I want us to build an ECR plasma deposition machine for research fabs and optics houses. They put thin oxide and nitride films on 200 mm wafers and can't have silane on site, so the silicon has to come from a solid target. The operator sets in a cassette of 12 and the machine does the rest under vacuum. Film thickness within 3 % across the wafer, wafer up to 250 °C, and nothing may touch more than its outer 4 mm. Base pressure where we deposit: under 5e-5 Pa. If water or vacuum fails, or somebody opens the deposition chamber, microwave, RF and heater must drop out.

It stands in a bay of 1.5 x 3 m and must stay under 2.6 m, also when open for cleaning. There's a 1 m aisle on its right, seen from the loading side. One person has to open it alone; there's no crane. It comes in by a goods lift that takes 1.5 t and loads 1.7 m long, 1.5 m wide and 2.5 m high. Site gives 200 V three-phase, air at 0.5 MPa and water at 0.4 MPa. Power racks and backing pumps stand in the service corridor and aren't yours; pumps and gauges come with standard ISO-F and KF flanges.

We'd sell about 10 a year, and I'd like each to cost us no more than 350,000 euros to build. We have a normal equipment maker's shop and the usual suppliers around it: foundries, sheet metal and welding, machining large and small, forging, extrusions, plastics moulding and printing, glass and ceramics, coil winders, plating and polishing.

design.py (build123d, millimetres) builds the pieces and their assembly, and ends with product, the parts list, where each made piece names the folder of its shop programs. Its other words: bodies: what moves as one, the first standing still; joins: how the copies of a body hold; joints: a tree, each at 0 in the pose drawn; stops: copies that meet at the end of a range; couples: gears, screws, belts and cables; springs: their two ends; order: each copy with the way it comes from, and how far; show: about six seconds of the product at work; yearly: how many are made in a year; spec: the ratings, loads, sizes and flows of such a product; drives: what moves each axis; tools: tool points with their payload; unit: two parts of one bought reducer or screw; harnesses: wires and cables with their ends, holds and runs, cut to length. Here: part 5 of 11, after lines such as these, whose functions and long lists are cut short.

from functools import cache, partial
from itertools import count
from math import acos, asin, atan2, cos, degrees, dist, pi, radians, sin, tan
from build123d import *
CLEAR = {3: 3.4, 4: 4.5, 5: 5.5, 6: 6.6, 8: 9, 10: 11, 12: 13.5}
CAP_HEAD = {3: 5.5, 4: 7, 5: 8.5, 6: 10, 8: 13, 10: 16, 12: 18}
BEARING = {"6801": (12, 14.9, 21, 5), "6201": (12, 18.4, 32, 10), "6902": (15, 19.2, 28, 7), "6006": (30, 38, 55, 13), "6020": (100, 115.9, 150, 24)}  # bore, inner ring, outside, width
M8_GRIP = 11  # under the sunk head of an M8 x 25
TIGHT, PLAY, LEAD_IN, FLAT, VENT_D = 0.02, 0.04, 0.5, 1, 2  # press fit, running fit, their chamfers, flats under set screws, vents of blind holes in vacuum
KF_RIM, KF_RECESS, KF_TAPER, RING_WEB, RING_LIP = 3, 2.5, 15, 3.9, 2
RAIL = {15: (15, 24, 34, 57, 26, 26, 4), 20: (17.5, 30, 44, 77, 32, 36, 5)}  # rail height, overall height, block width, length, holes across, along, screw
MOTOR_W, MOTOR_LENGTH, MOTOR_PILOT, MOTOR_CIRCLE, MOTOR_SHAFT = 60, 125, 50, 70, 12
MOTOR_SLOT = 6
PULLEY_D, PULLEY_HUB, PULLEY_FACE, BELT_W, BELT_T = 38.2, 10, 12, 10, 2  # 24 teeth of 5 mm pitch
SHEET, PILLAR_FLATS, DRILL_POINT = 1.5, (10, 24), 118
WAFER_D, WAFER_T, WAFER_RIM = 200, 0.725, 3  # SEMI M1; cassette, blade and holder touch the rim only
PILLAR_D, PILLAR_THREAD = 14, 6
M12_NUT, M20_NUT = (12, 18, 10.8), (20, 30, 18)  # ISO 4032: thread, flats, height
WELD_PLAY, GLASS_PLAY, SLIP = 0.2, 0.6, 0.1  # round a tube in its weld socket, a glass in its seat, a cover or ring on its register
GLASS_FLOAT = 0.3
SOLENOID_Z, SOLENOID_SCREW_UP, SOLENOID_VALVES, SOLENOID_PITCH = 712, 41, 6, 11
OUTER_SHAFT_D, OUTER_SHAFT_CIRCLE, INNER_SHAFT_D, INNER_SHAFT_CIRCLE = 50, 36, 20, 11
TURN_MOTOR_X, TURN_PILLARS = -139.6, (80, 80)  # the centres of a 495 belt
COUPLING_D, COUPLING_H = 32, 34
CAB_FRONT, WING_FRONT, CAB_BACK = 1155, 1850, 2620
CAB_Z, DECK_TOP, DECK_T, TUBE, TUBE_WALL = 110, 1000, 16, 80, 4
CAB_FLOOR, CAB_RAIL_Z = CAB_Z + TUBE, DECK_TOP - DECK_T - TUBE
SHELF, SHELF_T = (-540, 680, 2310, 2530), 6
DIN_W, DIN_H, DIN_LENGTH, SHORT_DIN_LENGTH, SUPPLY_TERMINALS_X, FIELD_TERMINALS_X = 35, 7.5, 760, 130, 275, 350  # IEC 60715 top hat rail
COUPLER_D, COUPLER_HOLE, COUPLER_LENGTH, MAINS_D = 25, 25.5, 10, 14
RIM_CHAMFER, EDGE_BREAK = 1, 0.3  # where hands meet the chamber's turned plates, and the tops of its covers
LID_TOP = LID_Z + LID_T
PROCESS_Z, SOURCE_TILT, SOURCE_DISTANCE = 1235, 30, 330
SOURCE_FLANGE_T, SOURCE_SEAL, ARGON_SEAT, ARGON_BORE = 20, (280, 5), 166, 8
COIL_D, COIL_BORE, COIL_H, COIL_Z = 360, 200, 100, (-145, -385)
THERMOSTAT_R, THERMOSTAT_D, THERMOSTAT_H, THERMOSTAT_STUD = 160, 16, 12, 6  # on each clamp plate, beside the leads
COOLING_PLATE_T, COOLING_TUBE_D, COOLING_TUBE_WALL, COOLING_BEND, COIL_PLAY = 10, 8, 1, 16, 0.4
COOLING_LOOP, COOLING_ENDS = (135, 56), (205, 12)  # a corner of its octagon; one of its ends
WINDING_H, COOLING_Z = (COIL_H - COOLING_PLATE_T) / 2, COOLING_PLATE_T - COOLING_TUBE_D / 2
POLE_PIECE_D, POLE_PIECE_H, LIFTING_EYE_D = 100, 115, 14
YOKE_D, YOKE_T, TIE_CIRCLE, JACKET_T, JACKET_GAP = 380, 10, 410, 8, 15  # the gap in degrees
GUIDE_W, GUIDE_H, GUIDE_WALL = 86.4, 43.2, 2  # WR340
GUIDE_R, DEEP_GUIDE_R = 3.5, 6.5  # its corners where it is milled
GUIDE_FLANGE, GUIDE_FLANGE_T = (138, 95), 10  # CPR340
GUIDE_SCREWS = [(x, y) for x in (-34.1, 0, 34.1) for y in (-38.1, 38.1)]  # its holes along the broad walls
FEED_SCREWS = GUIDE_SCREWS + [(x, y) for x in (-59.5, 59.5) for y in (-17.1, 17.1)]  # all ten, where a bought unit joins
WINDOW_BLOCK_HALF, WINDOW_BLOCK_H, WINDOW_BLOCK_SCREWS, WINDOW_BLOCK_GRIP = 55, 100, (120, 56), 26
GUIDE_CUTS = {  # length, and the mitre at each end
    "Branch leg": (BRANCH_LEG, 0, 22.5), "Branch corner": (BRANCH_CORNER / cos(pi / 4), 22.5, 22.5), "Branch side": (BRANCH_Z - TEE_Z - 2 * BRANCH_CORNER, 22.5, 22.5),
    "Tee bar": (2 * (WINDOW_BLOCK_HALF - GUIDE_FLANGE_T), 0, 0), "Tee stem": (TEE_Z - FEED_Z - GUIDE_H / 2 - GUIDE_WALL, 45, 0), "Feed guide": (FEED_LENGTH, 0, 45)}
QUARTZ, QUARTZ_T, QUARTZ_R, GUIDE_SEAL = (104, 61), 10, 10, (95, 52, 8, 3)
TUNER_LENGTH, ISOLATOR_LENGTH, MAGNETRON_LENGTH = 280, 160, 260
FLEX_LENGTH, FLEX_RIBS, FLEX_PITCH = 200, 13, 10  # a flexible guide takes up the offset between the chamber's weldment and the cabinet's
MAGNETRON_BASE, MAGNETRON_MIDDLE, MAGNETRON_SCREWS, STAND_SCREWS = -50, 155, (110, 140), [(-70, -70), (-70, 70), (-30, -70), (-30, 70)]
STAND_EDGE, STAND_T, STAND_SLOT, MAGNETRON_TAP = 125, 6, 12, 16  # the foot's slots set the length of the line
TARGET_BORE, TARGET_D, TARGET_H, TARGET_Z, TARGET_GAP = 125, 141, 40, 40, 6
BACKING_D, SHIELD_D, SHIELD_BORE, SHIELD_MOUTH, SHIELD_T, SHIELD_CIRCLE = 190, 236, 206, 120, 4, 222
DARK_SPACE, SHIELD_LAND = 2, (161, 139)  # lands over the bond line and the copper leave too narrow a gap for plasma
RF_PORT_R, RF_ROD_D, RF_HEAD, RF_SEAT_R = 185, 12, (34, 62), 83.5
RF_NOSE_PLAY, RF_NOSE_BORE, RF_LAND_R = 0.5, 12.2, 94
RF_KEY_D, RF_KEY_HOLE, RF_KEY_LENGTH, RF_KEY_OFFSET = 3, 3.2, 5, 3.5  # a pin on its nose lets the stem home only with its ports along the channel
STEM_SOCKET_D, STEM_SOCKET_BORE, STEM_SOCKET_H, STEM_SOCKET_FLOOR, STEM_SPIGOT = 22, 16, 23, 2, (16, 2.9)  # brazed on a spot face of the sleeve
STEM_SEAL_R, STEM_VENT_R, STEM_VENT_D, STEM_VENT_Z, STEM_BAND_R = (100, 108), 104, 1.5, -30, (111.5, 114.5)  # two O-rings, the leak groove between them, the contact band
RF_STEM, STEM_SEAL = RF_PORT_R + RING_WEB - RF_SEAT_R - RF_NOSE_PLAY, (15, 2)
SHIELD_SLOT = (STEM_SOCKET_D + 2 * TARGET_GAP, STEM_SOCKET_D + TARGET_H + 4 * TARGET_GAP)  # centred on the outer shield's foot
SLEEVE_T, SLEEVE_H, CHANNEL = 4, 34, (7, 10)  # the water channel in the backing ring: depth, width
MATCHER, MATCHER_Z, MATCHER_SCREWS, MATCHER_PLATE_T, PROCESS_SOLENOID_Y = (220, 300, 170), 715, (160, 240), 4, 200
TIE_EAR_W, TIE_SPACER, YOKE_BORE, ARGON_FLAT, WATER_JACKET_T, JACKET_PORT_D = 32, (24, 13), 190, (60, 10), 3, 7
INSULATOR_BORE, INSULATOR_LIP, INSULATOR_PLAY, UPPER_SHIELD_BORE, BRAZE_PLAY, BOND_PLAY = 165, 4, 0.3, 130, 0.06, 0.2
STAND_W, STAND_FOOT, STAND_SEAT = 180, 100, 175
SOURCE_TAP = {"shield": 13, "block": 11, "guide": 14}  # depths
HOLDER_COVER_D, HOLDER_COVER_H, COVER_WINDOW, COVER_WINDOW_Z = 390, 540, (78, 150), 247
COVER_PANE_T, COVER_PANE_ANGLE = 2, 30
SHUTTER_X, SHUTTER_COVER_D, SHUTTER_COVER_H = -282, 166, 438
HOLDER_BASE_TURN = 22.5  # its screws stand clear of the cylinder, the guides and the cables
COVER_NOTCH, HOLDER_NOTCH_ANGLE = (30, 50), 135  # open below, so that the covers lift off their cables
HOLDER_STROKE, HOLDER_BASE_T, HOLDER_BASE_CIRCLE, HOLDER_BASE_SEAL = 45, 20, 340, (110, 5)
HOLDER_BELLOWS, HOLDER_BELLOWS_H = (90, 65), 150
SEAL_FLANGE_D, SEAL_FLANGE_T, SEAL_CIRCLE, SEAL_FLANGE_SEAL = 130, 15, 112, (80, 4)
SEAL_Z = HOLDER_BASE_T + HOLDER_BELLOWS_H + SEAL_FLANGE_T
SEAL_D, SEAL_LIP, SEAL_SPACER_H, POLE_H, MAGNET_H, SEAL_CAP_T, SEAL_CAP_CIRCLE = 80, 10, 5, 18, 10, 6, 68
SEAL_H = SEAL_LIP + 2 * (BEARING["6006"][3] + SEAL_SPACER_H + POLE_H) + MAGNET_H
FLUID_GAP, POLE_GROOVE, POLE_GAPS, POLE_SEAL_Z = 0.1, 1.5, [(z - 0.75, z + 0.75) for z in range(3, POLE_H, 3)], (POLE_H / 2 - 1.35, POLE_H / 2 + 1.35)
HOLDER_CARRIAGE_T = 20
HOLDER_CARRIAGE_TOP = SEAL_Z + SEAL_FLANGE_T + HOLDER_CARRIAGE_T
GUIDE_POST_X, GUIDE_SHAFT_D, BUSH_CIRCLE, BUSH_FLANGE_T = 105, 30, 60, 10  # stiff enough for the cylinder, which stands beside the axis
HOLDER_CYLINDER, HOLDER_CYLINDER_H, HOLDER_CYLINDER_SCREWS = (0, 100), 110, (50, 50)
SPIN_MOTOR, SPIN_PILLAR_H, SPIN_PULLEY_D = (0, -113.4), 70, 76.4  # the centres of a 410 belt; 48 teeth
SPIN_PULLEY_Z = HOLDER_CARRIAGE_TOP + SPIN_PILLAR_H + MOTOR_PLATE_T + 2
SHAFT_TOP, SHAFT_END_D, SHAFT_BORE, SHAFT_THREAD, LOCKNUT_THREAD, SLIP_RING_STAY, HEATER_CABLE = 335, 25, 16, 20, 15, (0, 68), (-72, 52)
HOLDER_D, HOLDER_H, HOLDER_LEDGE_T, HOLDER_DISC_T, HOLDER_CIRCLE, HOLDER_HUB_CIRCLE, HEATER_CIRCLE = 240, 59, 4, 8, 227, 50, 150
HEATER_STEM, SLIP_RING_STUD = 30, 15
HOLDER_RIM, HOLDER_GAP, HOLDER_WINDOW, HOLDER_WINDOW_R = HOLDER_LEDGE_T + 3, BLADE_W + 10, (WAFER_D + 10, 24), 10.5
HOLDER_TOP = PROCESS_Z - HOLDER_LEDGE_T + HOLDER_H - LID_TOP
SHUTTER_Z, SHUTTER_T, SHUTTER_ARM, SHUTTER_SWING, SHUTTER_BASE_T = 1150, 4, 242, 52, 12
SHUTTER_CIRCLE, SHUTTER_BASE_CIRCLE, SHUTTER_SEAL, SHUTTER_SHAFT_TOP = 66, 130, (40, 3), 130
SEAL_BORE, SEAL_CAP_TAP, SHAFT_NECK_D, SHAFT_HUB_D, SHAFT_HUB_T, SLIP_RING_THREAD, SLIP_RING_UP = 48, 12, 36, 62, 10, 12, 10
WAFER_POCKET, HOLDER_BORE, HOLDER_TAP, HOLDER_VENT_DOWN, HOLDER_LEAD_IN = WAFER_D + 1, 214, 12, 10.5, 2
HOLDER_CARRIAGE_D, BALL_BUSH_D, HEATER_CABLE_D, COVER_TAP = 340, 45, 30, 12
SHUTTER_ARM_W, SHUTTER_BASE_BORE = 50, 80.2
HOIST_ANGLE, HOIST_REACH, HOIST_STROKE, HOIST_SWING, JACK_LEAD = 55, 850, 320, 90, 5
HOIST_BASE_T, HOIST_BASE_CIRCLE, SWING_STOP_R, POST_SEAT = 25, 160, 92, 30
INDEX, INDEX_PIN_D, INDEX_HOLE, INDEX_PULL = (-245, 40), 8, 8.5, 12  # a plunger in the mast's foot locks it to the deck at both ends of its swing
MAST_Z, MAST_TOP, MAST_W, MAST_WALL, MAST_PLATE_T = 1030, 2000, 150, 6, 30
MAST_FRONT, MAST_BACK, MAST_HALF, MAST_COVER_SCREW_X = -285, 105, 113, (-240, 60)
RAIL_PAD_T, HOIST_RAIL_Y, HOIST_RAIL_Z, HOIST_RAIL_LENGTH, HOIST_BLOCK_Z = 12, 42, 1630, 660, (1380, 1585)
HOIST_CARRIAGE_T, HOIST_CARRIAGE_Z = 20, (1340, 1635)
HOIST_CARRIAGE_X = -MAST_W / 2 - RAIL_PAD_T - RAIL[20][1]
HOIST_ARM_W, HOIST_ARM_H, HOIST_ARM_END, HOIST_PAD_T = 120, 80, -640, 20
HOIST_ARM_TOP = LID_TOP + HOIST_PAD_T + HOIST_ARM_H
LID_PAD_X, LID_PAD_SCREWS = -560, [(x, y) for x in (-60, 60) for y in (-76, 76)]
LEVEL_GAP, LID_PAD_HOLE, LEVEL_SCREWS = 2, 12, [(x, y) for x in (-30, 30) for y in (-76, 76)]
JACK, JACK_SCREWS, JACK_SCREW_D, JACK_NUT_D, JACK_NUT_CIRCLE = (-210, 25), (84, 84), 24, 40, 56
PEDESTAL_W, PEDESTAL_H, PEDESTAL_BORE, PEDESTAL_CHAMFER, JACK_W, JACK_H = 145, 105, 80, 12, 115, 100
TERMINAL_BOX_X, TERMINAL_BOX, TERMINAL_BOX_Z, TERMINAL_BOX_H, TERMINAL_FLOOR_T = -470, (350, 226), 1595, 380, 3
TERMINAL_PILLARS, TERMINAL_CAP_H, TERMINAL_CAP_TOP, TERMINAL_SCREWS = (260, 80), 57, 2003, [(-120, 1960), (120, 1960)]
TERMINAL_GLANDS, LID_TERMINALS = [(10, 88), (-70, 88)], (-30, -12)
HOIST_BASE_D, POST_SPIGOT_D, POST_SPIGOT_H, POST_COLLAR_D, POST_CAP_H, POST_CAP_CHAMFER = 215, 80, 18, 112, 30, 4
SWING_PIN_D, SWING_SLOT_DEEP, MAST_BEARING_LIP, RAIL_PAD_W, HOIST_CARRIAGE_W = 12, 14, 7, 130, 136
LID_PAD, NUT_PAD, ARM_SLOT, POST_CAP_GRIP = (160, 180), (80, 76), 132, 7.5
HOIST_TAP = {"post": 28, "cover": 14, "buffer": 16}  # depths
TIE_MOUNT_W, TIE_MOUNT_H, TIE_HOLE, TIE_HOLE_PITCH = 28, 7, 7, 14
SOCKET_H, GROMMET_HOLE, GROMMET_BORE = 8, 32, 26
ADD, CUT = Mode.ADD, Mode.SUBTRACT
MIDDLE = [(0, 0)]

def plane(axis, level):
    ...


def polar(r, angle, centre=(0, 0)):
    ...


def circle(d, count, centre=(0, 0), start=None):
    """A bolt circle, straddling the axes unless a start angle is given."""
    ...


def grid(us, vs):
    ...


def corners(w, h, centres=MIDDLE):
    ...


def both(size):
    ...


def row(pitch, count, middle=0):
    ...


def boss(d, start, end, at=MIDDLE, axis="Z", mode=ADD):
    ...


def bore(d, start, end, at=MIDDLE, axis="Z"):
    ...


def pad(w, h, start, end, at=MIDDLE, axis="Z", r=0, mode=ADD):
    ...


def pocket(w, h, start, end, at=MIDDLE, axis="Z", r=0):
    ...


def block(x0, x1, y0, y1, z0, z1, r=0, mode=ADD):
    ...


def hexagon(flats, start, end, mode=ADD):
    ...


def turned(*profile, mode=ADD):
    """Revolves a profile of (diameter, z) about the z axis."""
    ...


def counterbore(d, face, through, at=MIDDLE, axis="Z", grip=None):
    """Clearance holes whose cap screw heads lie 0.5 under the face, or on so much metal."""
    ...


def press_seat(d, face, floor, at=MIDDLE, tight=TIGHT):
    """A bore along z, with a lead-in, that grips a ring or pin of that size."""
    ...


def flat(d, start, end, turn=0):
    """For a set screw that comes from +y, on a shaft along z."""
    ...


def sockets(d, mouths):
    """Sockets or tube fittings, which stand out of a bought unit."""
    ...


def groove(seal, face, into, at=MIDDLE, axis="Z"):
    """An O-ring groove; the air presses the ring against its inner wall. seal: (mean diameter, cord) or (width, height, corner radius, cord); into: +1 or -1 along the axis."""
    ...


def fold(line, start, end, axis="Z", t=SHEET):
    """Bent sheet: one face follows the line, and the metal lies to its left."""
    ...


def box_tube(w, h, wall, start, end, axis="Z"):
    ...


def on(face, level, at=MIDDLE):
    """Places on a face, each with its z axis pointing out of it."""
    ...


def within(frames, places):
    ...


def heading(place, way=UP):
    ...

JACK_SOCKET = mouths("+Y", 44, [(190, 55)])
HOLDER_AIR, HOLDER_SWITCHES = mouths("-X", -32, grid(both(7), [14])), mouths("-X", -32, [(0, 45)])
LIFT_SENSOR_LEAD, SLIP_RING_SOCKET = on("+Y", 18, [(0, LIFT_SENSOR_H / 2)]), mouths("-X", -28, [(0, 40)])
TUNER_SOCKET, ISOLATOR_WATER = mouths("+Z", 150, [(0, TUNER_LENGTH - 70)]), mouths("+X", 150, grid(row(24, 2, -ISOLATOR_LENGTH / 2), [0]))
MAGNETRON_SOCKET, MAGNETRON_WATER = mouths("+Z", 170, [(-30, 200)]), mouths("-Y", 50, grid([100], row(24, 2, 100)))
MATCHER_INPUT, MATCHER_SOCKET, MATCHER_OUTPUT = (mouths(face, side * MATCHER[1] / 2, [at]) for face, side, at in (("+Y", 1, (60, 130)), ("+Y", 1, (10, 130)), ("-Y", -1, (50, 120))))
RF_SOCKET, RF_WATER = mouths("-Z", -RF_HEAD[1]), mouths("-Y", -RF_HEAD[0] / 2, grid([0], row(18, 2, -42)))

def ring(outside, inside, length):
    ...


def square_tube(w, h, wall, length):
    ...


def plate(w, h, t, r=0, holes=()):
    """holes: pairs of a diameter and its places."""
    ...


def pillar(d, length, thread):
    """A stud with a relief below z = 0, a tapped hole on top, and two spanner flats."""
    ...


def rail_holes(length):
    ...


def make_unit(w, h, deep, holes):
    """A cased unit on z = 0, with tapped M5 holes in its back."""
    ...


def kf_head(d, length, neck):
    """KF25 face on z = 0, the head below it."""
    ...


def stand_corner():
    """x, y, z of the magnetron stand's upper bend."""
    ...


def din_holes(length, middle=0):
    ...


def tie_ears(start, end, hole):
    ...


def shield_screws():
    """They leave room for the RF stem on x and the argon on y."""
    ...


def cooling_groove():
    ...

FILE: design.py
def make_cooling_plate():
    """Centred by the jacket; the tube is bonded into its groove."""
    with BuildPart() as part:
        add(ring(YOKE_D - 2 * JACKET_T - COIL_PLAY, COIL_BORE, COOLING_PLATE_T))
        with BuildSketch(plane("X", COOLING_ENDS[0])):
            with Locations((COOLING_ENDS[1], COOLING_Z)):
                Rectangle(COOLING_TUBE_D, COOLING_TUBE_D)
        sweep(path=cooling_groove(), mode=CUT)
    return part.part


def make_coil_jacket():
    """Returns the flux; the leads and the cooling tube come out through its gap."""
    with BuildPart() as part:
        with BuildSketch(Plane.XZ.rotated((0, 0, JACKET_GAP / 2))):
            with Locations(((YOKE_D - JACKET_T) / 2, COIL_H / 2)):
                Rectangle(JACKET_T, COIL_H)
        revolve(axis=Axis.Z, revolution_arc=360 - JACKET_GAP)
    return part.part


def make_yoke_plate():
    with BuildPart() as part:
        boss(YOKE_D, 0, YOKE_T)
        tie_ears(0, YOKE_T, CLEAR[12])
        pad(2 * TIE_EAR_W, TIE_EAR_W, 0, YOKE_T, [((TIE_EAR_W - TIE_CIRCLE) / 2, 0)], r=TIE_EAR_W / 2)
        bore(LIFTING_EYE_D, 0, YOKE_T, [(-TIE_CIRCLE / 2, 0)])
        bore(YOKE_BORE, 0, YOKE_T)
    return part.part


def make_clamp_plate():
    with BuildPart() as part:
        add(make_yoke_plate())
        bore(4, 0, YOKE_T, [(THERMOSTAT_R, 0)])
    return part.part


def make_thermostat():
    """Its lead leaves toward +x."""
    with BuildPart() as part:
        boss(4, -THERMOSTAT_STUD, 0)
        hexagon(THERMOSTAT_D + 1, 0, 3)
        boss(THERMOSTAT_D, 3, THERMOSTAT_H)
    return part.part


def make_pole_piece():
    """Fills the rear yoke's bore, and leads its flux up to the window block."""
    foot = YOKE_BORE - WELD_PLAY
    with BuildPart() as part:
        turned((0, -YOKE_T), (foot, -YOKE_T), (foot, 0), (POLE_PIECE_D, 0), (POLE_PIECE_D, POLE_PIECE_H - 2), (POLE_PIECE_D - 4, POLE_PIECE_H), (0, POLE_PIECE_H))
    return part.part


def make_short_spacer():
    return ring(*TIE_SPACER, -SOURCE_FLANGE_T - COIL_Z[0] - COIL_H - YOKE_T)


def make_long_spacer():
    return ring(*TIE_SPACER, COIL_Z[0] - COIL_Z[1] - COIL_H - 2 * YOKE_T - M12_NUT[2])


def make_window_block():
    half = WINDOW_BLOCK_H / 2
    with BuildPart() as part:
        pad(GUIDE_FLANGE[0], 2 * WINDOW_BLOCK_HALF, -half, half)
        pocket(GUIDE_W, GUIDE_H, *both(WINDOW_BLOCK_HALF), axis="Y", r=DEEP_GUIDE_R)
        pocket(GUIDE_W, GUIDE_H, 0, half, r=DEEP_GUIDE_R)
        groove(GUIDE_SEAL, half, -1)
        bore(CLEAR[6], -half, half, corners(*WINDOW_BLOCK_SCREWS))
        bore(CAP_HEAD[6] + 1, -half, half - WINDOW_BLOCK_GRIP, corners(*WINDOW_BLOCK_SCREWS))
        for side in both(1):
            face, seat = side * WINDOW_BLOCK_HALF, side * (WINDOW_BLOCK_HALF - GLASS_FLOAT - QUARTZ_T)
            pocket(QUARTZ[0] + GLASS_PLAY, QUARTZ[1] + GLASS_PLAY, face, seat - side * GLASS_FLOAT, axis="Y", r=QUARTZ_R)
            groove(GUIDE_SEAL, seat, -side, axis="Y")
            bore(6, face, face - side * SOURCE_TAP["guide"], GUIDE_SCREWS, "Y")
    return part.part


def make_microwave_window():
    return plate(*QUARTZ, QUARTZ_T, QUARTZ_R)


def waveguide(length, first, last):
    """From z = 0; the mitres at its ends shorten the side toward +y."""
    with BuildPart() as part:
        pad(GUIDE_W + 2 * GUIDE_WALL, GUIDE_H + 2 * GUIDE_WALL, -GUIDE_H, length + GUIDE_H)
        pocket(GUIDE_W, GUIDE_H, -GUIDE_H, length + GUIDE_H)
        split(bisect_by=Plane(Rot(first, 0, 0)), keep=Keep.TOP)
        split(bisect_by=Plane(Pos(0, 0, length) * Rot(-last, 0, 0)), keep=Keep.BOTTOM)
    return part.part


def make_branch_leg():
    return waveguide(*GUIDE_CUTS["Branch leg"])


def make_branch_corner():
    return waveguide(*GUIDE_CUTS["Branch corner"])


def make_branch_side():
    return waveguide(*GUIDE_CUTS["Branch side"])


def make_tee_bar():
    with BuildPart() as part:
        add(waveguide(*GUIDE_CUTS["Tee bar"]))
        pocket(GUIDE_W, GUIDE_H, 0, GUIDE_H, [(0, GUIDE_CUTS["Tee bar"][0] / 2)], "Y", r=GUIDE_R)
    return part.part


def make_tee_stem():
    return waveguide(*GUIDE_CUTS["Tee stem"])


def make_feed_guide():
    return waveguide(*GUIDE_CUTS["Feed guide"])


def guide_flange(hole, holes=GUIDE_SCREWS):
    with BuildPart() as part:
        pad(*GUIDE_FLANGE, 0, GUIDE_FLANGE_T, r=6)
        pocket(GUIDE_W, GUIDE_H, 0, GUIDE_FLANGE_T, r=GUIDE_R)
        bore(hole, 0, GUIDE_FLANGE_T, holes)
    return part.part


def make_guide_flange():
    """Grooved for the quartz's cushion, so that it closes metal to metal on the window block."""
    with BuildPart() as part:
        add(guide_flange(CLEAR[6]))
        groove(GUIDE_SEAL, -GLASS_FLOAT, 1)
    return part.part


def make_feed_flange():
    return guide_flange(CLEAR[6], FEED_SCREWS)


def make_tee_flange():
    return guide_flange(6)


def guide_run(start, end, hole, ends=2):
    """The guide and flanges of a bought microwave unit, along y."""
    pad(GUIDE_W + 2 * GUIDE_WALL, GUIDE_H + 2 * GUIDE_WALL, start, end, axis="Y")
    for y in (start, end - GUIDE_FLANGE_T)[:ends]:
        pad(*GUIDE_FLANGE, y, y + GUIDE_FLANGE_T, axis="Y", r=6)
        bore(hole, y, y + GUIDE_FLANGE_T, FEED_SCREWS, "Y")
    pocket(GUIDE_W, GUIDE_H, start, end, axis="Y")


def make_flexible_guide():
    """Corrugated between its flanges; the first is tapped for the feed flange's screws."""
    with BuildPart() as part:
        pad(*GUIDE_FLANGE, FLEX_LENGTH - GUIDE_FLANGE_T, FLEX_LENGTH, axis="Y", r=6)
        bore(CLEAR[6], FLEX_LENGTH - GUIDE_FLANGE_T, FLEX_LENGTH, FEED_SCREWS, "Y")
        for y in row(FLEX_PITCH, FLEX_RIBS, FLEX_LENGTH / 2):
            pad(GUIDE_W + 12, GUIDE_H + 12, *row(FLEX_PITCH / 2, 2, y), axis="Y", r=6)
        guide_run(0, FLEX_LENGTH, 6, ends=1)
    return part.part


def make_tuner():
    with BuildPart() as part:
        block(-55, 55, 40, TUNER_LENGTH - 40, 60, 150, r=5)
        boss(30, 0, 60, grid([0], row(43, 3, TUNER_LENGTH / 2)))
        sockets(12, TUNER_SOCKET)
        guide_run(0, TUNER_LENGTH, 6)
    return part.part


def magnetron_screws():
    return corners(*MAGNETRON_SCREWS, [(25, MAGNETRON_MIDDLE)])

def make_magnetron_head():
    """With its isolator and water load before y = 0."""
    with BuildPart() as part:
        block(-70, 130, 50, MAGNETRON_LENGTH, MAGNETRON_BASE, 170, r=8)
        boss(80, -45, 45, [(0, -ISOLATOR_LENGTH / 2)])
        block(0, 150, 45 - ISOLATOR_LENGTH, -45, -28, 28, r=5)
        sockets(23, MAGNETRON_SOCKET)
        sockets(12, MAGNETRON_WATER + ISOLATOR_WATER)
        guide_run(-ISOLATOR_LENGTH, MAGNETRON_MIDDLE, CLEAR[6], ends=1)
        bore(6, MAGNETRON_BASE, MAGNETRON_BASE + MAGNETRON_TAP, magnetron_screws())
    return part.part


def make_magnetron_stand():
    """Origin at its upper bend."""
    foot = CAB_FLOOR + SHELF_T - stand_corner()[2]
    with BuildPart() as part:
        fold([(-STAND_FOOT, foot), (0, foot), (0, 0), polar(-STAND_SEAT, -SOURCE_TILT)], *both(STAND_W / 2), "Y", STAND_T)
        pocket(CLEAR[6], CLEAR[6] + STAND_SLOT, foot, foot + STAND_T, STAND_SCREWS, r=CLEAR[6] / 2)
        with Locations(Rot(0, SOURCE_TILT, 0)), Locations(*[(x - STAND_EDGE, y - MAGNETRON_MIDDLE) for x, y in magnetron_screws()]):
            Cylinder(CLEAR[6] / 2, 3 * STAND_T, mode=CUT)
    return part.part


def shield(inside, length):
    boss(SHIELD_D, 0, length)
    bore(inside, 0, length)
    bore(CLEAR[5], 0, length, shield_screws())


def make_lower_shield():
    with BuildPart() as part:
        shield(SHIELD_MOUTH, TARGET_Z - TARGET_GAP)
        add(ring(*SHIELD_LAND, TARGET_Z - DARK_SPACE))
    return part.part


def make_outer_shield():
    """Its slot goes down over the stem's socket."""
    with BuildPart() as part:
        shield(SHIELD_BORE, TARGET_H + 2 * TARGET_GAP)
        pocket(*SHIELD_SLOT, 0, SHIELD_D, axis="X", r=SHIELD_SLOT[0] / 2)
    return part.part


def make_upper_shield():
    with BuildPart() as part:
        shield(UPPER_SHIELD_BORE, SHIELD_T)
        add(Pos(0, 0, DARK_SPACE - TARGET_GAP) * ring(*SHIELD_LAND, TARGET_GAP - DARK_SPACE))
    return part.part


def make_target_insulator():
    with BuildPart() as part:
        add(ring(SHIELD_BORE - INSULATOR_PLAY, INSULATOR_BORE, TARGET_GAP + INSULATOR_LIP))
        bore(BACKING_D + INSULATOR_PLAY, TARGET_GAP, TARGET_GAP + INSULATOR_LIP)
    return part.part


def make_backing_ring():
    """The feedthrough's stem blocks the water channel, so that the water goes once round."""
    seat, (deep, wide) = BACKING_D - 2 * SLEEVE_T, CHANNEL
    with BuildPart() as part:
        add(ring(BACKING_D, TARGET_D + BOND_PLAY, TARGET_H))
        add(Pos(0, 0, TARGET_H - SLEEVE_H) * ring(BACKING_D, seat, SLEEVE_H), mode=CUT)
        add(Pos(0, 0, (TARGET_H - wide) / 2) * ring(BACKING_D, seat - 2 * deep, wide), mode=CUT)
        bore(RF_NOSE_BORE, RF_SEAT_R, BACKING_D, [(0, TARGET_H / 2)], "X")
        bore(RF_KEY_HOLE, RF_SEAT_R - RF_KEY_LENGTH, RF_SEAT_R, [(0, TARGET_H / 2 - RF_KEY_OFFSET)], "X")
    return part.part


def make_backing_sleeve():
    with BuildPart() as part:
        add(ring(BACKING_D, BACKING_D - 2 * SLEEVE_T + BRAZE_PLAY, SLEEVE_H))
        bore(STEM_SPIGOT[0], 0, BACKING_D, [(0, SLEEVE_H - TARGET_H / 2)], "X")
        bore(STEM_SOCKET_D + 1, RF_LAND_R, BACKING_D, [(0, SLEEVE_H - TARGET_H / 2)], "X")
    return part.part


def make_stem_socket():
    """Its shoulder on z = 0; the cone at its mouth leads the O-rings in."""
    spigot, below, top = STEM_SPIGOT[0] - BRAZE_PLAY, -STEM_SPIGOT[1], STEM_SOCKET_H
    with BuildPart() as part:
        turned((RF_NOSE_BORE, below), (spigot, below), (spigot, 0), (STEM_SOCKET_D, 0), (STEM_SOCKET_D, top), (STEM_SOCKET_BORE + 1.5, top), (STEM_SOCKET_BORE, top - 2),
               (STEM_SOCKET_BORE, STEM_SOCKET_FLOOR), (RF_NOSE_BORE, STEM_SOCKET_FLOOR))
    return part.part


def make_target():
    return ring(TARGET_D, TARGET_BORE, TARGET_H)


def along_stem(r):
    """From the feedthrough's face to that radius of the source."""
    return RF_PORT_R + RING_WEB - r


def make_rf_feedthrough():
    """Its stem carries the water in and out, through two bores that open to either side. One O-ring on its plug holds the water, the other the vacuum;
    the groove between them drains to the air through a third bore."""
    channel, vent = along_stem(BACKING_D / 2 - SLEEVE_T - CHANNEL[0] / 2), along_stem(STEM_VENT_R)
    (mean, cord), vent_x = STEM_SEAL, RF_ROD_D / 3
    with BuildPart() as part:
        kf_head(*RF_HEAD, 20)
        boss(RF_ROD_D, -20, RF_STEM)
        boss(RF_KEY_D, RF_STEM, RF_STEM + RF_KEY_LENGTH, [(RF_KEY_OFFSET, 0)])
        boss(STEM_SOCKET_BORE - SLIP, along_stem(RF_LAND_R + STEM_SOCKET_H), along_stem(RF_LAND_R + STEM_SOCKET_FLOOR))
        boss(STEM_SOCKET_BORE, *map(along_stem, STEM_BAND_R))
        for r in STEM_SEAL_R:
            add(Pos(0, 0, along_stem(r) - 0.7 * cord) * ring(STEM_SOCKET_D, mean - cord, 1.4 * cord), mode=CUT)
        add(Pos(0, 0, vent - 1) * ring(STEM_SOCKET_D, mean, 2), mode=CUT)
        bore(STEM_VENT_D, STEM_VENT_Z - 1, vent + 1, [(vent_x, 0)])
        bore(1, vent_x, RF_HEAD[0], grid([0], (vent, STEM_VENT_Z)), "X")
        sockets(19, RF_SOCKET)
        sockets(12, RF_WATER)
        for side, port in zip(both(1), RF_WATER[::-1]):
            bore(4, port.position.Z - 2, channel + 2, [(0, 2.5 * side)])
            bore(3.5, port.position.Y, 2.5 * side, [(0, port.position.Z)], "Y")
            bore(3.5, 2.5 * side, RF_ROD_D * side, [(0, channel)], "Y")
    return part.part


def make_rf_matcher():
    with BuildPart() as part:
        add(make_unit(*MATCHER, corners(*MATCHER_SCREWS)))
        sockets(19, MATCHER_INPUT + MATCHER_OUTPUT)
        sockets(12, MATCHER_SOCKET)
    return part.part


def make_matcher_plate():
    return plate(MATCHER[0] + 20, WING_FRONT - CAB_FRONT - TUBE, MATCHER_PLATE_T, 5, [(CLEAR[5], corners(*MATCHER_SCREWS)), (5, grid(both(SOLENOID_SCREW_UP), [PROCESS_SOLENOID_Y]))])


# ======== Wafer holder, with its magnetic fluid seal ========
def cover_screws(d, z):
    return [Rot(0, 0, turn) * place for turn in (30, 150, 270) for place in on("+X", d / 2, [(0, z)])]


def radial_holes(d, depth, places):
    with Locations(*places):
        Cylinder(d / 2, 2 * depth, mode=CUT)


def cable_notch(d, angle):
    wide, high = COVER_NOTCH
    with BuildSketch(Plane.YZ.rotated((0, 0, angle))) as notch:
        SlotOverall(2 * high, wide, rotation=90)
    extrude(notch.sketch, d, mode=CUT)


def make_holder_base():
    with BuildPart() as part:
        add(ring(HOLDER_COVER_D - 2 * SHEET - SLIP, HOLDER_BELLOWS[1], HOLDER_BASE_T))
        groove(HOLDER_BASE_SEAL, 0, 1)
        counterbore(8, HOLDER_BASE_T, 0, circle(HOLDER_BASE_CIRCLE, 4, start=HOLDER_BASE_TURN), grip=M8_GRIP)
        bore(16, 0, HOLDER_BASE_T, grid(both(GUIDE_POST_X), [0]))
        bore(6, 0, HOLDER_BASE_T, corners(*HOLDER_CYLINDER_SCREWS, [HOLDER_CYLINDER]))
        radial_holes(4, COVER_TAP, cover_screws(HOLDER_COVER_D, HOLDER_BASE_T / 2))
    return part.part


def make_holder_bellows():
    """The room of its edge-welded diaphragms."""
    return ring(*HOLDER_BELLOWS, HOLDER_BELLOWS_H)


def make_holder_bellows_flange():
    with BuildPart() as part:
        add(ring(SEAL_FLANGE_D, HOLDER_BELLOWS[1], SEAL_FLANGE_T))
        bore(6, 0, SEAL_FLANGE_T, circle(SEAL_CIRCLE, 6, start=0))
    return part.part


def make_seal_housing():
    with BuildPart() as part:
        boss(SEAL_FLANGE_D, 0, SEAL_FLANGE_T)
        boss(SEAL_D, 0, SEAL_H)
        bore(SEAL_BORE, 0, SEAL_H)
        press_seat(BEARING["6006"][2], SEAL_H, SEAL_LIP, tight=0)
        groove(SEAL_FLANGE_SEAL, 0, 1)
        bore(CLEAR[6], 0, SEAL_FLANGE_T, circle(SEAL_CIRCLE, 6, start=0))
        bore(4, SEAL_H - SEAL_CAP_TAP, SEAL_H, circle(SEAL_CAP_CIRCLE, 3))
    return part.part


def make_seal_spacer():
    return ring(BEARING["6006"][2] - SLIP, SEAL_BORE, SEAL_SPACER_H)


def make_pole_ring():
    """Its teeth hold the fluid in the gap round the shaft."""
    inside, _, outside, _ = BEARING["6006"]
    with BuildPart() as part:
        add(ring(outside - PLAY, inside + 2 * FLUID_GAP, POLE_H))
        for start, end in POLE_GAPS:
            bore(inside + 2 * POLE_GROOVE, start, end)
        turned(*[(d, POLE_SEAL_Z[k]) for d, k in ((outside - 2 * POLE_GROOVE, 0), (outside, 0), (outside, 1), (outside - 2 * POLE_GROOVE, 1))], mode=CUT)
    return part.part


def make_seal_cap():
    with BuildPart() as part:
        add(ring(SEAL_D, SEAL_BORE, SEAL_CAP_T))
        bore(CLEAR[4], 0, SEAL_CAP_T, circle(SEAL_CAP_CIRCLE, 3))
    return part.part


def make_holder_shaft():
    """Hollow, for the heater's leads."""
    foot, thread = HOLDER_TOP + HOLDER_DISC_T, SHAFT_TOP - SHAFT_THREAD
    with BuildPart() as part:
        boss(SHAFT_HUB_D, foot, foot + SHAFT_HUB_T)
        boss(SHAFT_NECK_D, foot, SEAL_Z + SEAL_LIP)
        boss(BEARING["6006"][0] + TIGHT / 2, foot, SEAL_Z + SEAL_H - 3)
        boss(BEARING["6006"][0], foot, SEAL_Z + SEAL_H + LOCKNUT_THREAD)
        boss(SHAFT_END_D, foot, SHAFT_TOP)
        flat(SHAFT_END_D, SPIN_PULLEY_Z, SPIN_PULLEY_Z + PULLEY_HUB, 90)
        turned((0, foot), (SHAFT_BORE, foot), (SHAFT_BORE, thread), (0, thread + SHAFT_BORE / 2 / tan(radians(DRILL_POINT / 2))), mode=CUT)
        bore(SLIP_RING_THREAD, thread, SHAFT_TOP)
        bore(CLEAR[5], foot, foot + SHAFT_HUB_T, circle(HOLDER_HUB_CIRCLE, 4))
    return part.part


def make_shaft_locknut():
    with BuildPart() as part:
        turned((30, 0), (37, 0), (45, 4), (45, 12), (30, 12))
        pocket(5, 5, 0, 12, circle(45, 4, start=0))
    return part.part


def make_holder_disc():
    with BuildPart() as part:
        add(ring(HOLDER_D, 12, HOLDER_DISC_T))
        bore(5, 0, HOLDER_DISC_T, circle(HOLDER_HUB_CIRCLE, 4))
        bore(CLEAR[4], 0, HOLDER_DISC_T, circle(HOLDER_CIRCLE, 6) + circle(HEATER_CIRCLE, 3))
    return part.part


def make_wafer_holder():
    """A pocket for a 200 mm wafer, open below; the blade passes through the gap between its two ledges."""
    mouth = WAFER_D - 2 * WAFER_RIM
    with BuildPart() as part:
        turned((mouth, 0), (HOLDER_D, 0), (HOLDER_D, HOLDER_H), (HOLDER_BORE, HOLDER_H), (HOLDER_BORE, HOLDER_RIM),
               (WAFER_POCKET + 2 * HOLDER_LEAD_IN, HOLDER_RIM), (WAFER_POCKET, HOLDER_RIM - HOLDER_LEAD_IN), (WAFER_POCKET, HOLDER_LEDGE_T), (mouth, HOLDER_LEDGE_T))
        pocket(*HOLDER_WINDOW, *both(HOLDER_D), [(0, HOLDER_RIM + HOLDER_WINDOW[1] / 2)], "Y", r=HOLDER_WINDOW_R)
        pocket(HOLDER_GAP, 2 * HOLDER_D, 0, HOLDER_RIM)
        bore(4, HOLDER_H - HOLDER_TAP, HOLDER_H, circle(HOLDER_CIRCLE, 6))
        radial_holes(VENT_D, (HOLDER_D - HOLDER_CIRCLE) / 2, within([Rot(0, 0, turn) for turn in range(30, 360, 60)], on("+X", HOLDER_D / 2, [(0, HOLDER_H - HOLDER_VENT_DOWN)])))
    return part.part


def make_heater():
    with BuildPart() as part:
        boss(WAFER_D, -24, -14)
        boss(WAFER_D + 6, -8, -7)
        boss(10, -14, 0, circle(HEATER_CIRCLE, 3))
        boss(9, -14, HEATER_STEM)
        bore(4, -10, 0, circle(HEATER_CIRCLE, 3))
    return part.part


def make_holder_carriage():
    posts = grid(both(GUIDE_POST_X), [0])
    with BuildPart() as part:
        add(ring(HOLDER_CARRIAGE_D, SEAL_D + SLIP, HOLDER_CARRIAGE_T))
        counterbore(6, HOLDER_CARRIAGE_T, 0, circle(SEAL_CIRCLE, 6, start=0), grip=HOLDER_CARRIAGE_T / 2)
        bore(BALL_BUSH_D, 0, HOLDER_CARRIAGE_T, posts)
        bore(6, 0, HOLDER_CARRIAGE_T, [p for post in posts for p in circle(BUSH_CIRCLE, 4, post)])
        bore(CLEAR[10], 0, HOLDER_CARRIAGE_T, [HOLDER_CYLINDER])
        bore(HEATER_CABLE_D, 0, HOLDER_CARRIAGE_T, [HEATER_CABLE])
        pocket(MOTOR_W + 4, MOTOR_W + 4 + MOTOR_SLOT, 0, HOLDER_CARRIAGE_T, [SPIN_MOTOR], r=6.5)
        bore(6, 0, HOLDER_CARRIAGE_T, corners(*TURN_PILLARS, [SPIN_MOTOR]) + [SLIP_RING_STAY])
    return part.part


def make_guide_shaft():
    with BuildPart() as part:
        boss(GUIDE_SHAFT_D, 0, HOLDER_CARRIAGE_TOP)
        boss(16, -18, 0)
    return part.part


def make_ball_bush():
    foot = BUSH_FLANGE_T - 123
    with BuildPart() as part:
        boss(74, 0, BUSH_FLANGE_T)
        boss(BALL_BUSH_D - PLAY / 2, foot, 0)
        bore(GUIDE_SHAFT_D + PLAY, foot, BUSH_FLANGE_T)
        bore(CLEAR[6], 0, BUSH_FLANGE_T, circle(BUSH_CIRCLE, 4))
    return part.part


def make_holder_cylinder_case():
    with BuildPart() as part:
        pad(64, 64, 0, HOLDER_CYLINDER_H, r=5)
        sockets(9, HOLDER_AIR + HOLDER_SWITCHES)
        bore(50, 70 - HOLDER_STROKE, 85)
        bore(20.1, 85, HOLDER_CYLINDER_H)
        bore(CLEAR[6], 0, HOLDER_CYLINDER_H, corners(*HOLDER_CYLINDER_SCREWS))
    return part.part


def make_holder_cylinder_rod():
    top = SEAL_Z + SEAL_FLANGE_T - HOLDER_BASE_T
    with BuildPart() as part:
        boss(49.9, 70, 85)
        boss(20, 85, top)
        bore(10, top - 20, top)
    return part.part


def make_spin_motor_pillar():
    return pillar(PILLAR_D, SPIN_PILLAR_H, PILLAR_THREAD)


def make_slip_ring_pillar():
    return pillar(PILLAR_D, SHAFT_TOP + SLIP_RING_UP - HOLDER_CARRIAGE_TOP, PILLAR_THREAD)


def make_slip_ring_rotor():
    """The O-ring in its shoulder shuts the hollow shaft."""
    with BuildPart() as part:
        turned((0, -SLIP_RING_STUD), (SLIP_RING_THREAD, -SLIP_RING_STUD), (SLIP_RING_THREAD, 0), (24, 0), (24, 55), (0, 55))
        groove(STEM_SEAL, 0, 1)
    return part.part


def make_slip_ring_stator():
    with BuildPart() as part:
        boss(56, SLIP_RING_UP, 65)
        block(-10, 10, 0, SLIP_RING_STAY[1] + 10, SLIP_RING_UP, SLIP_RING_UP + 4, r=4)
        sockets(17, SLIP_RING_SOCKET)
        bore(24.1, SLIP_RING_UP, 55.05)
        bore(CLEAR[6], SLIP_RING_UP, SLIP_RING_UP + 4, [SLIP_RING_STAY])
    return part.part


def make_holder_cover():
    with BuildPart() as part:
        add(ring(HOLDER_COVER_D, HOLDER_COVER_D - 2 * SHEET, HOLDER_COVER_H))
        pocket(*COVER_WINDOW, -HOLDER_COVER_D, 0, [(0, COVER_WINDOW_Z)], "Y", r=4)
        cable_notch(HOLDER_COVER_D, HOLDER_NOTCH_ANGLE)
        radial_holes(CLEAR[4], 4, cover_screws(HOLDER_COVER_D, HOLDER_BASE_T / 2))
    return part.part


def make_cover_window():
    """Glued in behind the opening; it keeps fingers from the belt."""
    r = HOLDER_COVER_D / 2 - SHEET - COVER_PANE_T / 2
    with BuildPart() as part:
        with BuildSketch(Plane.XZ.rotated((0, 0, -90 - COVER_PANE_ANGLE / 2))):
            with Locations((r, COVER_WINDOW_Z)):
                Rectangle(COVER_PANE_T, COVER_WINDOW[1] + 24)
        revolve(axis=Axis.Z, revolution_arc=COVER_PANE_ANGLE)
    return part.part


def cover_top(d):
    """Its rim is dressed with the corner weld."""
    with BuildPart() as part:
        boss(d, 0, SHEET)
        chamfer(part.edges().sort_by(Axis.Z)[-1], EDGE_BREAK)
    return part.part


def make_holder_cover_top():
    return cover_top(HOLDER_COVER_D)


# ======== Shutter ========
def make_shutter_feedthrough_housing():
    with BuildPart() as part:
        boss(80, 0, 10)
        boss(50, 0, 90)
        bore(INNER_SHAFT_D + 0.1, 0, 90)
        bore(36.1, 15, 80)
        groove(SHUTTER_SEAL, 0, 1)
        bore(CLEAR[6], 0, 10, circle(SHUTTER_CIRCLE, 4))
    return part.part


def make_shutter_shaft():
    foot = SHUTTER_Z + SHUTTER_T - LID_TOP
    with BuildPart() as part:
        boss(INNER_SHAFT_D, foot, SHUTTER_SHAFT_TOP)
        boss(36, 15.05, 79.95)
        flat(INNER_SHAFT_D, SHUTTER_SHAFT_TOP - COUPLING_H / 2, SHUTTER_SHAFT_TOP, 180)
        bore(4, foot, foot + 12, circle(INNER_SHAFT_CIRCLE, 3))
    return part.part


def make_shutter_blade():
    with BuildPart() as part:
        pad(SHUTTER_ARM + SHUTTER_ARM_W, SHUTTER_ARM_W, 0, SHUTTER_T, [(SHUTTER_ARM / 2, 0)], r=SHUTTER_ARM_W / 2)
        boss(WAFER_D, 0, SHUTTER_T, [(SHUTTER_ARM, 0)])
        bore(CLEAR[4], 0, SHUTTER_T, circle(INNER_SHAFT_CIRCLE, 3))
    return part.part


def make_shutter_base():
    with BuildPart() as part:
        add(ring(SHUTTER_COVER_D - 2 * SHEET - SLIP, SHUTTER_BASE_BORE, SHUTTER_BASE_T))
        bore(CLEAR[6], 0, SHUTTER_BASE_T, circle(SHUTTER_BASE_CIRCLE, 4, start=0))
        bore(6, 0, SHUTTER_BASE_T, corners(*TURN_PILLARS))
        radial_holes(4, COVER_TAP, cover_screws(SHUTTER_COVER_D, SHUTTER_BASE_T / 2))
    return part.part


def make_shutter_cover():
    with BuildPart() as part:
        add(ring(SHUTTER_COVER_D, SHUTTER_COVER_D - 2 * SHEET, SHUTTER_COVER_H))
        cable_notch(SHUTTER_COVER_D, 180)
        radial_holes(CLEAR[4], 4, cover_screws(SHUTTER_COVER_D, SHUTTER_BASE_T / 2))
    return part.part


def make_shutter_cover_top():
    return cover_top(SHUTTER_COVER_D)


# ======== Lid hoist ========
def make_hoist_base():
    with BuildPart() as part:
        add(ring(HOIST_BASE_D, POST_SPIGOT_D, HOIST_BASE_T))
        counterbore(12, HOIST_BASE_T, 0, circle(HOIST_BASE_CIRCLE, 8))
        press_seat(SWING_PIN_D, HOIST_BASE_T, 0, [(-SWING_STOP_R, 0)])
    return part.part


def make_index_body():
    """Its hexagon stands on z = 0, and its nose ends 3 above the deck."""
    nose = DECK_TOP + 3 - MAST_Z - MAST_PLATE_T
    with BuildPart() as part:
        boss(16, nose, 0)
        hexagon(19, 0, 8)
        bore(INDEX_PIN_D + PLAY, nose, 8)
        bore(11.1, -30, INDEX_PULL - 24)
    return part.part


def make_index_pin():
    with BuildPart() as part:
        boss(INDEX_PIN_D, DECK_TOP + 3 - INDEX_PULL - MAST_Z - MAST_PLATE_T, 8)
        boss(11, -30, -24)
        turned((0, 8), (18, 8), (18, 20), (31, 24), (31, 30), (24, 33), (0, 33))
    return part.part


def make_hoist_post():
    """Its shoulder, under the lower bearing, on z = 0."""
    seat, top, base = BEARING["6020"][0] + TIGHT / 2, MAST_TOP - MAST_Z, DECK_TOP + HOIST_BASE_T - MAST_Z
    spigot = POST_SPIGOT_D - SLIP
    with BuildPart() as part:
        turned((0, base - POST_SPIGOT_H), (spigot, base - POST_SPIGOT_H), (spigot, base), (POST_COLLAR_D, base), (POST_COLLAR_D, 0), (seat, 0), (seat, POST_SEAT), (seat - 1, POST_SEAT + 2),
               (seat - 1, top - POST_SEAT - 2), (seat, top - POST_SEAT), (seat, top), (0, top))
        bore(12, top - HOIST_TAP["post"], top)
    return part.part


def make_post_cap():
    with BuildPart() as part:
        boss(POST_COLLAR_D, 0, POST_CAP_H)
        chamfer(part.faces().sort_by(Axis.Z)[-1].edges(), POST_CAP_CHAMFER)
        counterbore(12, POST_CAP_H, 0, grip=POST_CAP_GRIP)
    return part.part


def mast_plate(face, floor):
    outside = BEARING["6020"][2]
    block(MAST_FRONT, MAST_BACK, *both(MAST_HALF), 0, MAST_PLATE_T, r=4)
    bore(outside - 2 * MAST_BEARING_LIP, 0, MAST_PLATE_T)
    press_seat(outside, face, floor)
    for side in both(1):
        bore(5, side * MAST_HALF, side * (MAST_HALF - HOIST_TAP["cover"]), grid(MAST_COVER_SCREW_X, [MAST_PLATE_T / 2]), "Y")


def make_mast_foot():
    with BuildPart() as part:
        mast_plate(0, BEARING["6020"][3])
        bore(16, 0, MAST_PLATE_T, [INDEX])
        with BuildSketch():
            SlotArc(Edge.make_circle(SWING_STOP_R, start_angle=180 - HOIST_SWING, end_angle=180), SWING_PIN_D + SLIP)
        extrude(amount=SWING_SLOT_DEEP, mode=CUT)
    return part.part


def make_mast_head():
    with BuildPart() as part:
        mast_plate(MAST_PLATE_T, MAST_PLATE_T - BEARING["6020"][3])
        bore(JACK_SCREW_D + 6, 0, MAST_PLATE_T, [JACK])
        bore(CLEAR[8], 0, MAST_PLATE_T, corners(*JACK_SCREWS, [JACK]))
        bore(6, 0, HOIST_TAP["buffer"], [(HOIST_CARRIAGE_X - HOIST_CARRIAGE_T / 2, 0)])
    return part.part


def make_mast_tube():
    return square_tube(MAST_W, MAST_W, MAST_WALL, MAST_TOP - MAST_Z - 2 * MAST_PLATE_T)


def make_rail_pad():
    return plate(RAIL_PAD_W, HOIST_RAIL_LENGTH, RAIL_PAD_T, holes=[(5, [(x, y) for x in both(HOIST_RAIL_Y) for _, y in rail_holes(HOIST_RAIL_LENGTH)])])


def make_hoist_carriage():
    bottom, top = HOIST_CARRIAGE_Z
    with BuildPart() as part:
        block(-HOIST_CARRIAGE_T, 0, *both(HOIST_CARRIAGE_W / 2), 0, top - bottom)
        counterbore(5, -HOIST_CARRIAGE_T, 0, corners(*RAIL[20][4:6], grid(both(HOIST_RAIL_Y), [z - bottom for z in HOIST_BLOCK_Z])), "X")
    return part.part


def make_hoist_arm():
    with BuildPart() as part:
        box_tube(HOIST_ARM_W, HOIST_ARM_H, MAST_WALL, HOIST_ARM_END, HOIST_CARRIAGE_X - HOIST_CARRIAGE_T, "X")
        bore(JACK_NUT_D + 2, *both(HOIST_ARM_H), [JACK])
        bore(6, 0, HOIST_ARM_H, corners(*TERMINAL_PILLARS, [(TERMINAL_BOX_X, 0)]))
    return part.part


def make_lid_pad():
    return plate(*LID_PAD, HOIST_PAD_T - LEVEL_GAP, 10, [(LID_PAD_HOLE, LID_PAD_SCREWS), (10, LEVEL_SCREWS)])


def make_nut_pad():
    return plate(*NUT_PAD, HOIST_PAD_T, 5, [(JACK_NUT_D + 1, MIDDLE), (6, circle(JACK_NUT_CIRCLE, 4))])


def make_jack_pedestal():
    with BuildPart() as part:
        pad(PEDESTAL_W, PEDESTAL_W, 0, PEDESTAL_H)
        chamfer(part.faces().sort_by(Axis.Z)[-1].edges(), PEDESTAL_CHAMFER)
        bore(PEDESTAL_BORE, 0, PEDESTAL_H)
        bore(CLEAR[8], 0, PEDESTAL_H, corners(*JACK_SCREWS))
    return part.part


def make_jack_case():
    with BuildPart() as part:
        pad(JACK_W, JACK_W, 0, JACK_H, r=6)
        bore(JACK_SCREW_D + 0.1, 0, 85)
        bore(76.1, 25, 70)
        bore(8, 0, 20, corners(*JACK_SCREWS))
    return part.part


def make_jack_motor():
    axis = [(0, 55)]
    with BuildPart() as part:
        pad(90, 90, JACK_W / 2, 105, axis, "X", r=10)
        boss(88, 105, 215, axis, "X")
        boss(104, 205, 215, axis, "X")  # end shield
        boss(98, 215, 305, axis, "X")  # cowl of the brake
        fillet(part.faces().sort_by(Axis.X)[-1].edges(), 14)
        sockets(17, JACK_SOCKET)
    return part.part


def make_jack_screw():
    with BuildPart() as part:
        boss(JACK_SCREW_D, LID_TOP - 40 - MAST_TOP - PEDESTAL_H, 84)
        boss(76, 25.05, 69.95)
    return part.part


def mast_cover_screws():
    return grid(MAST_COVER_SCREW_X, both((MAST_TOP - MAST_Z - MAST_PLATE_T) / 2))


def make_mast_cover():
    with BuildPart() as part:
        fold([(MAST_FRONT, ARM_SLOT / 2), (MAST_FRONT, MAST_HALF), (MAST_BACK, MAST_HALF), (MAST_BACK, 0.5)], *both((MAST_TOP - MAST_Z) / 2))
        bore(CLEAR[5], 0, 2 * MAST_HALF, mast_cover_screws(), "Y")
    return part.part


def make_terminal_box_pillar():
    return pillar(PILLAR_D, TERMINAL_BOX_Z - HOIST_ARM_TOP, PILLAR_THREAD)


def make_terminal_box_floor():
    holes = [(CLEAR[6], corners(*TERMINAL_PILLARS)), (COUPLER_HOLE, TERMINAL_GLANDS), (4, grid(din_holes(SHORT_DIN_LENGTH, LID_TERMINALS[0]), LID_TERMINALS[1:]))]
    return plate(TERMINAL_BOX[0] - 2 * SHEET, TERMINAL_BOX[1] - 2 * SHEET, TERMINAL_FLOOR_T, 3, holes)


def make_terminal_box_wall():
    x, y = TERMINAL_BOX[0] / 2, TERMINAL_BOX[1] / 2
    with BuildPart() as part:
        fold([(SHEET - x, -y), (x, -y), (x, y)], 0, TERMINAL_BOX_H)
        bore(3, -y, 0, [(u, z - TERMINAL_BOX_Z) for u, z in TERMINAL_SCREWS], "Y")
    return part.part


def make_terminal_box_cap():
    x, y = TERMINAL_BOX[0] / 2 + SHEET + 0.5, TERMINAL_BOX[1] / 2 + SHEET
    with BuildPart() as part:
        for half, span, axis in ((y, x, "X"), (x, y, "Y")):
            fold([(half, -TERMINAL_CAP_H), (half, 0), (-half, 0), (-half, -TERMINAL_CAP_H)], *both(span - 2.5 * SHEET), axis)
        bore(CLEAR[3], -y, y, [(u, z - TERMINAL_CAP_TOP) for u, z in TERMINAL_SCREWS], "Y")
    return part.part


# ======== What holds the cables ========
def make_grommet():
    """For sheet that lies under z = 0."""
    with BuildPart() as part:
        boss(GROMMET_HOLE, -SHEET, 0)
        for start in (0, -SHEET - 2):
            boss(GROMMET_HOLE + 3, start, start + 2)
        bore(GROMMET_BORE, -SHEET - 2, 2)
    return part.part


def make_tie_mount():
    with BuildPart() as part:
        pad(TIE_MOUNT_W, TIE_MOUNT_W, 0, 2, r=2)
        pad(12, 12, 2, TIE_MOUNT_H)
        for axis in "XY":
            pocket(6, 2.5, -6, 6, [(0, 3.75)], axis)
    return part.part


def tie_holes(name, deep=SHELF_T):
    """A pair for each cable tie on any copy of that piece."""
    frames = {name: PARTS[name]["places"][0], **{f"{name}-{k}": place for k, place in enumerate(PARTS[name]["places"], 1)}}
    seats = [frames[host].inverse() * Plane(place.position, along, heading(place)).location for host, place, _, along in TIES.values() if host in frames]
    with Locations(*seats), Locations(*grid([0], both(TIE_HOLE_PITCH / 2))):
        Cylinder(TIE_HOLE / 2, 2 * deep, mode=CUT)


# ======== Parts list: each item with its shape, what it is made of or bought as, and the places of its copies ========
# An item is named for its job. Where one piece serves in several items (screws, motors, pulleys), "name" is the piece's.
STEEL, SHEET_STEEL, STAINLESS, ALUMINIUM, EXTRUDED = "mild steel S235", "steel DC01", "stainless steel 304", "aluminium 6061-T6", "aluminium 6063-T6"
BRIGHT, POLISHED, MILLED = "stainless steel", "polished stainless steel", "aluminium"
IVORY, GREY_GREEN, GREY, BLACK = "#cfcdc2 paint", "#7f8c7f paint", "#9aa0a3 paint", "#1e1f21 paint"
BLUE, PANEL_GREY, OLIVE_GREY, WARM_GREY = "#3b648a paint", "#5f6761 paint", "#84877a paint", "#8d887f paint"
CAP, BUTTON, HEX, SET = "ISO4762", "ISO7380", "ISO4017", "ISO4026"


def made(make, material, finish, places, **words):
    return {"make": make, "places": places, "piece": {"folder": make.__name__.removeprefix("make_"), "material": material, "finish": finish, **words}}


def bought(make, name, finish, grams, places, **words):
    return {"make": make, "places": places, "piece": {"bought": name, "finish": finish, "grams": grams, **words}}


def standard(make, name, places, **words):
    return {"make": make, "places": places, "piece": {"bought": name, **words}}


def shared(name, item):
    return item | {"name": name}
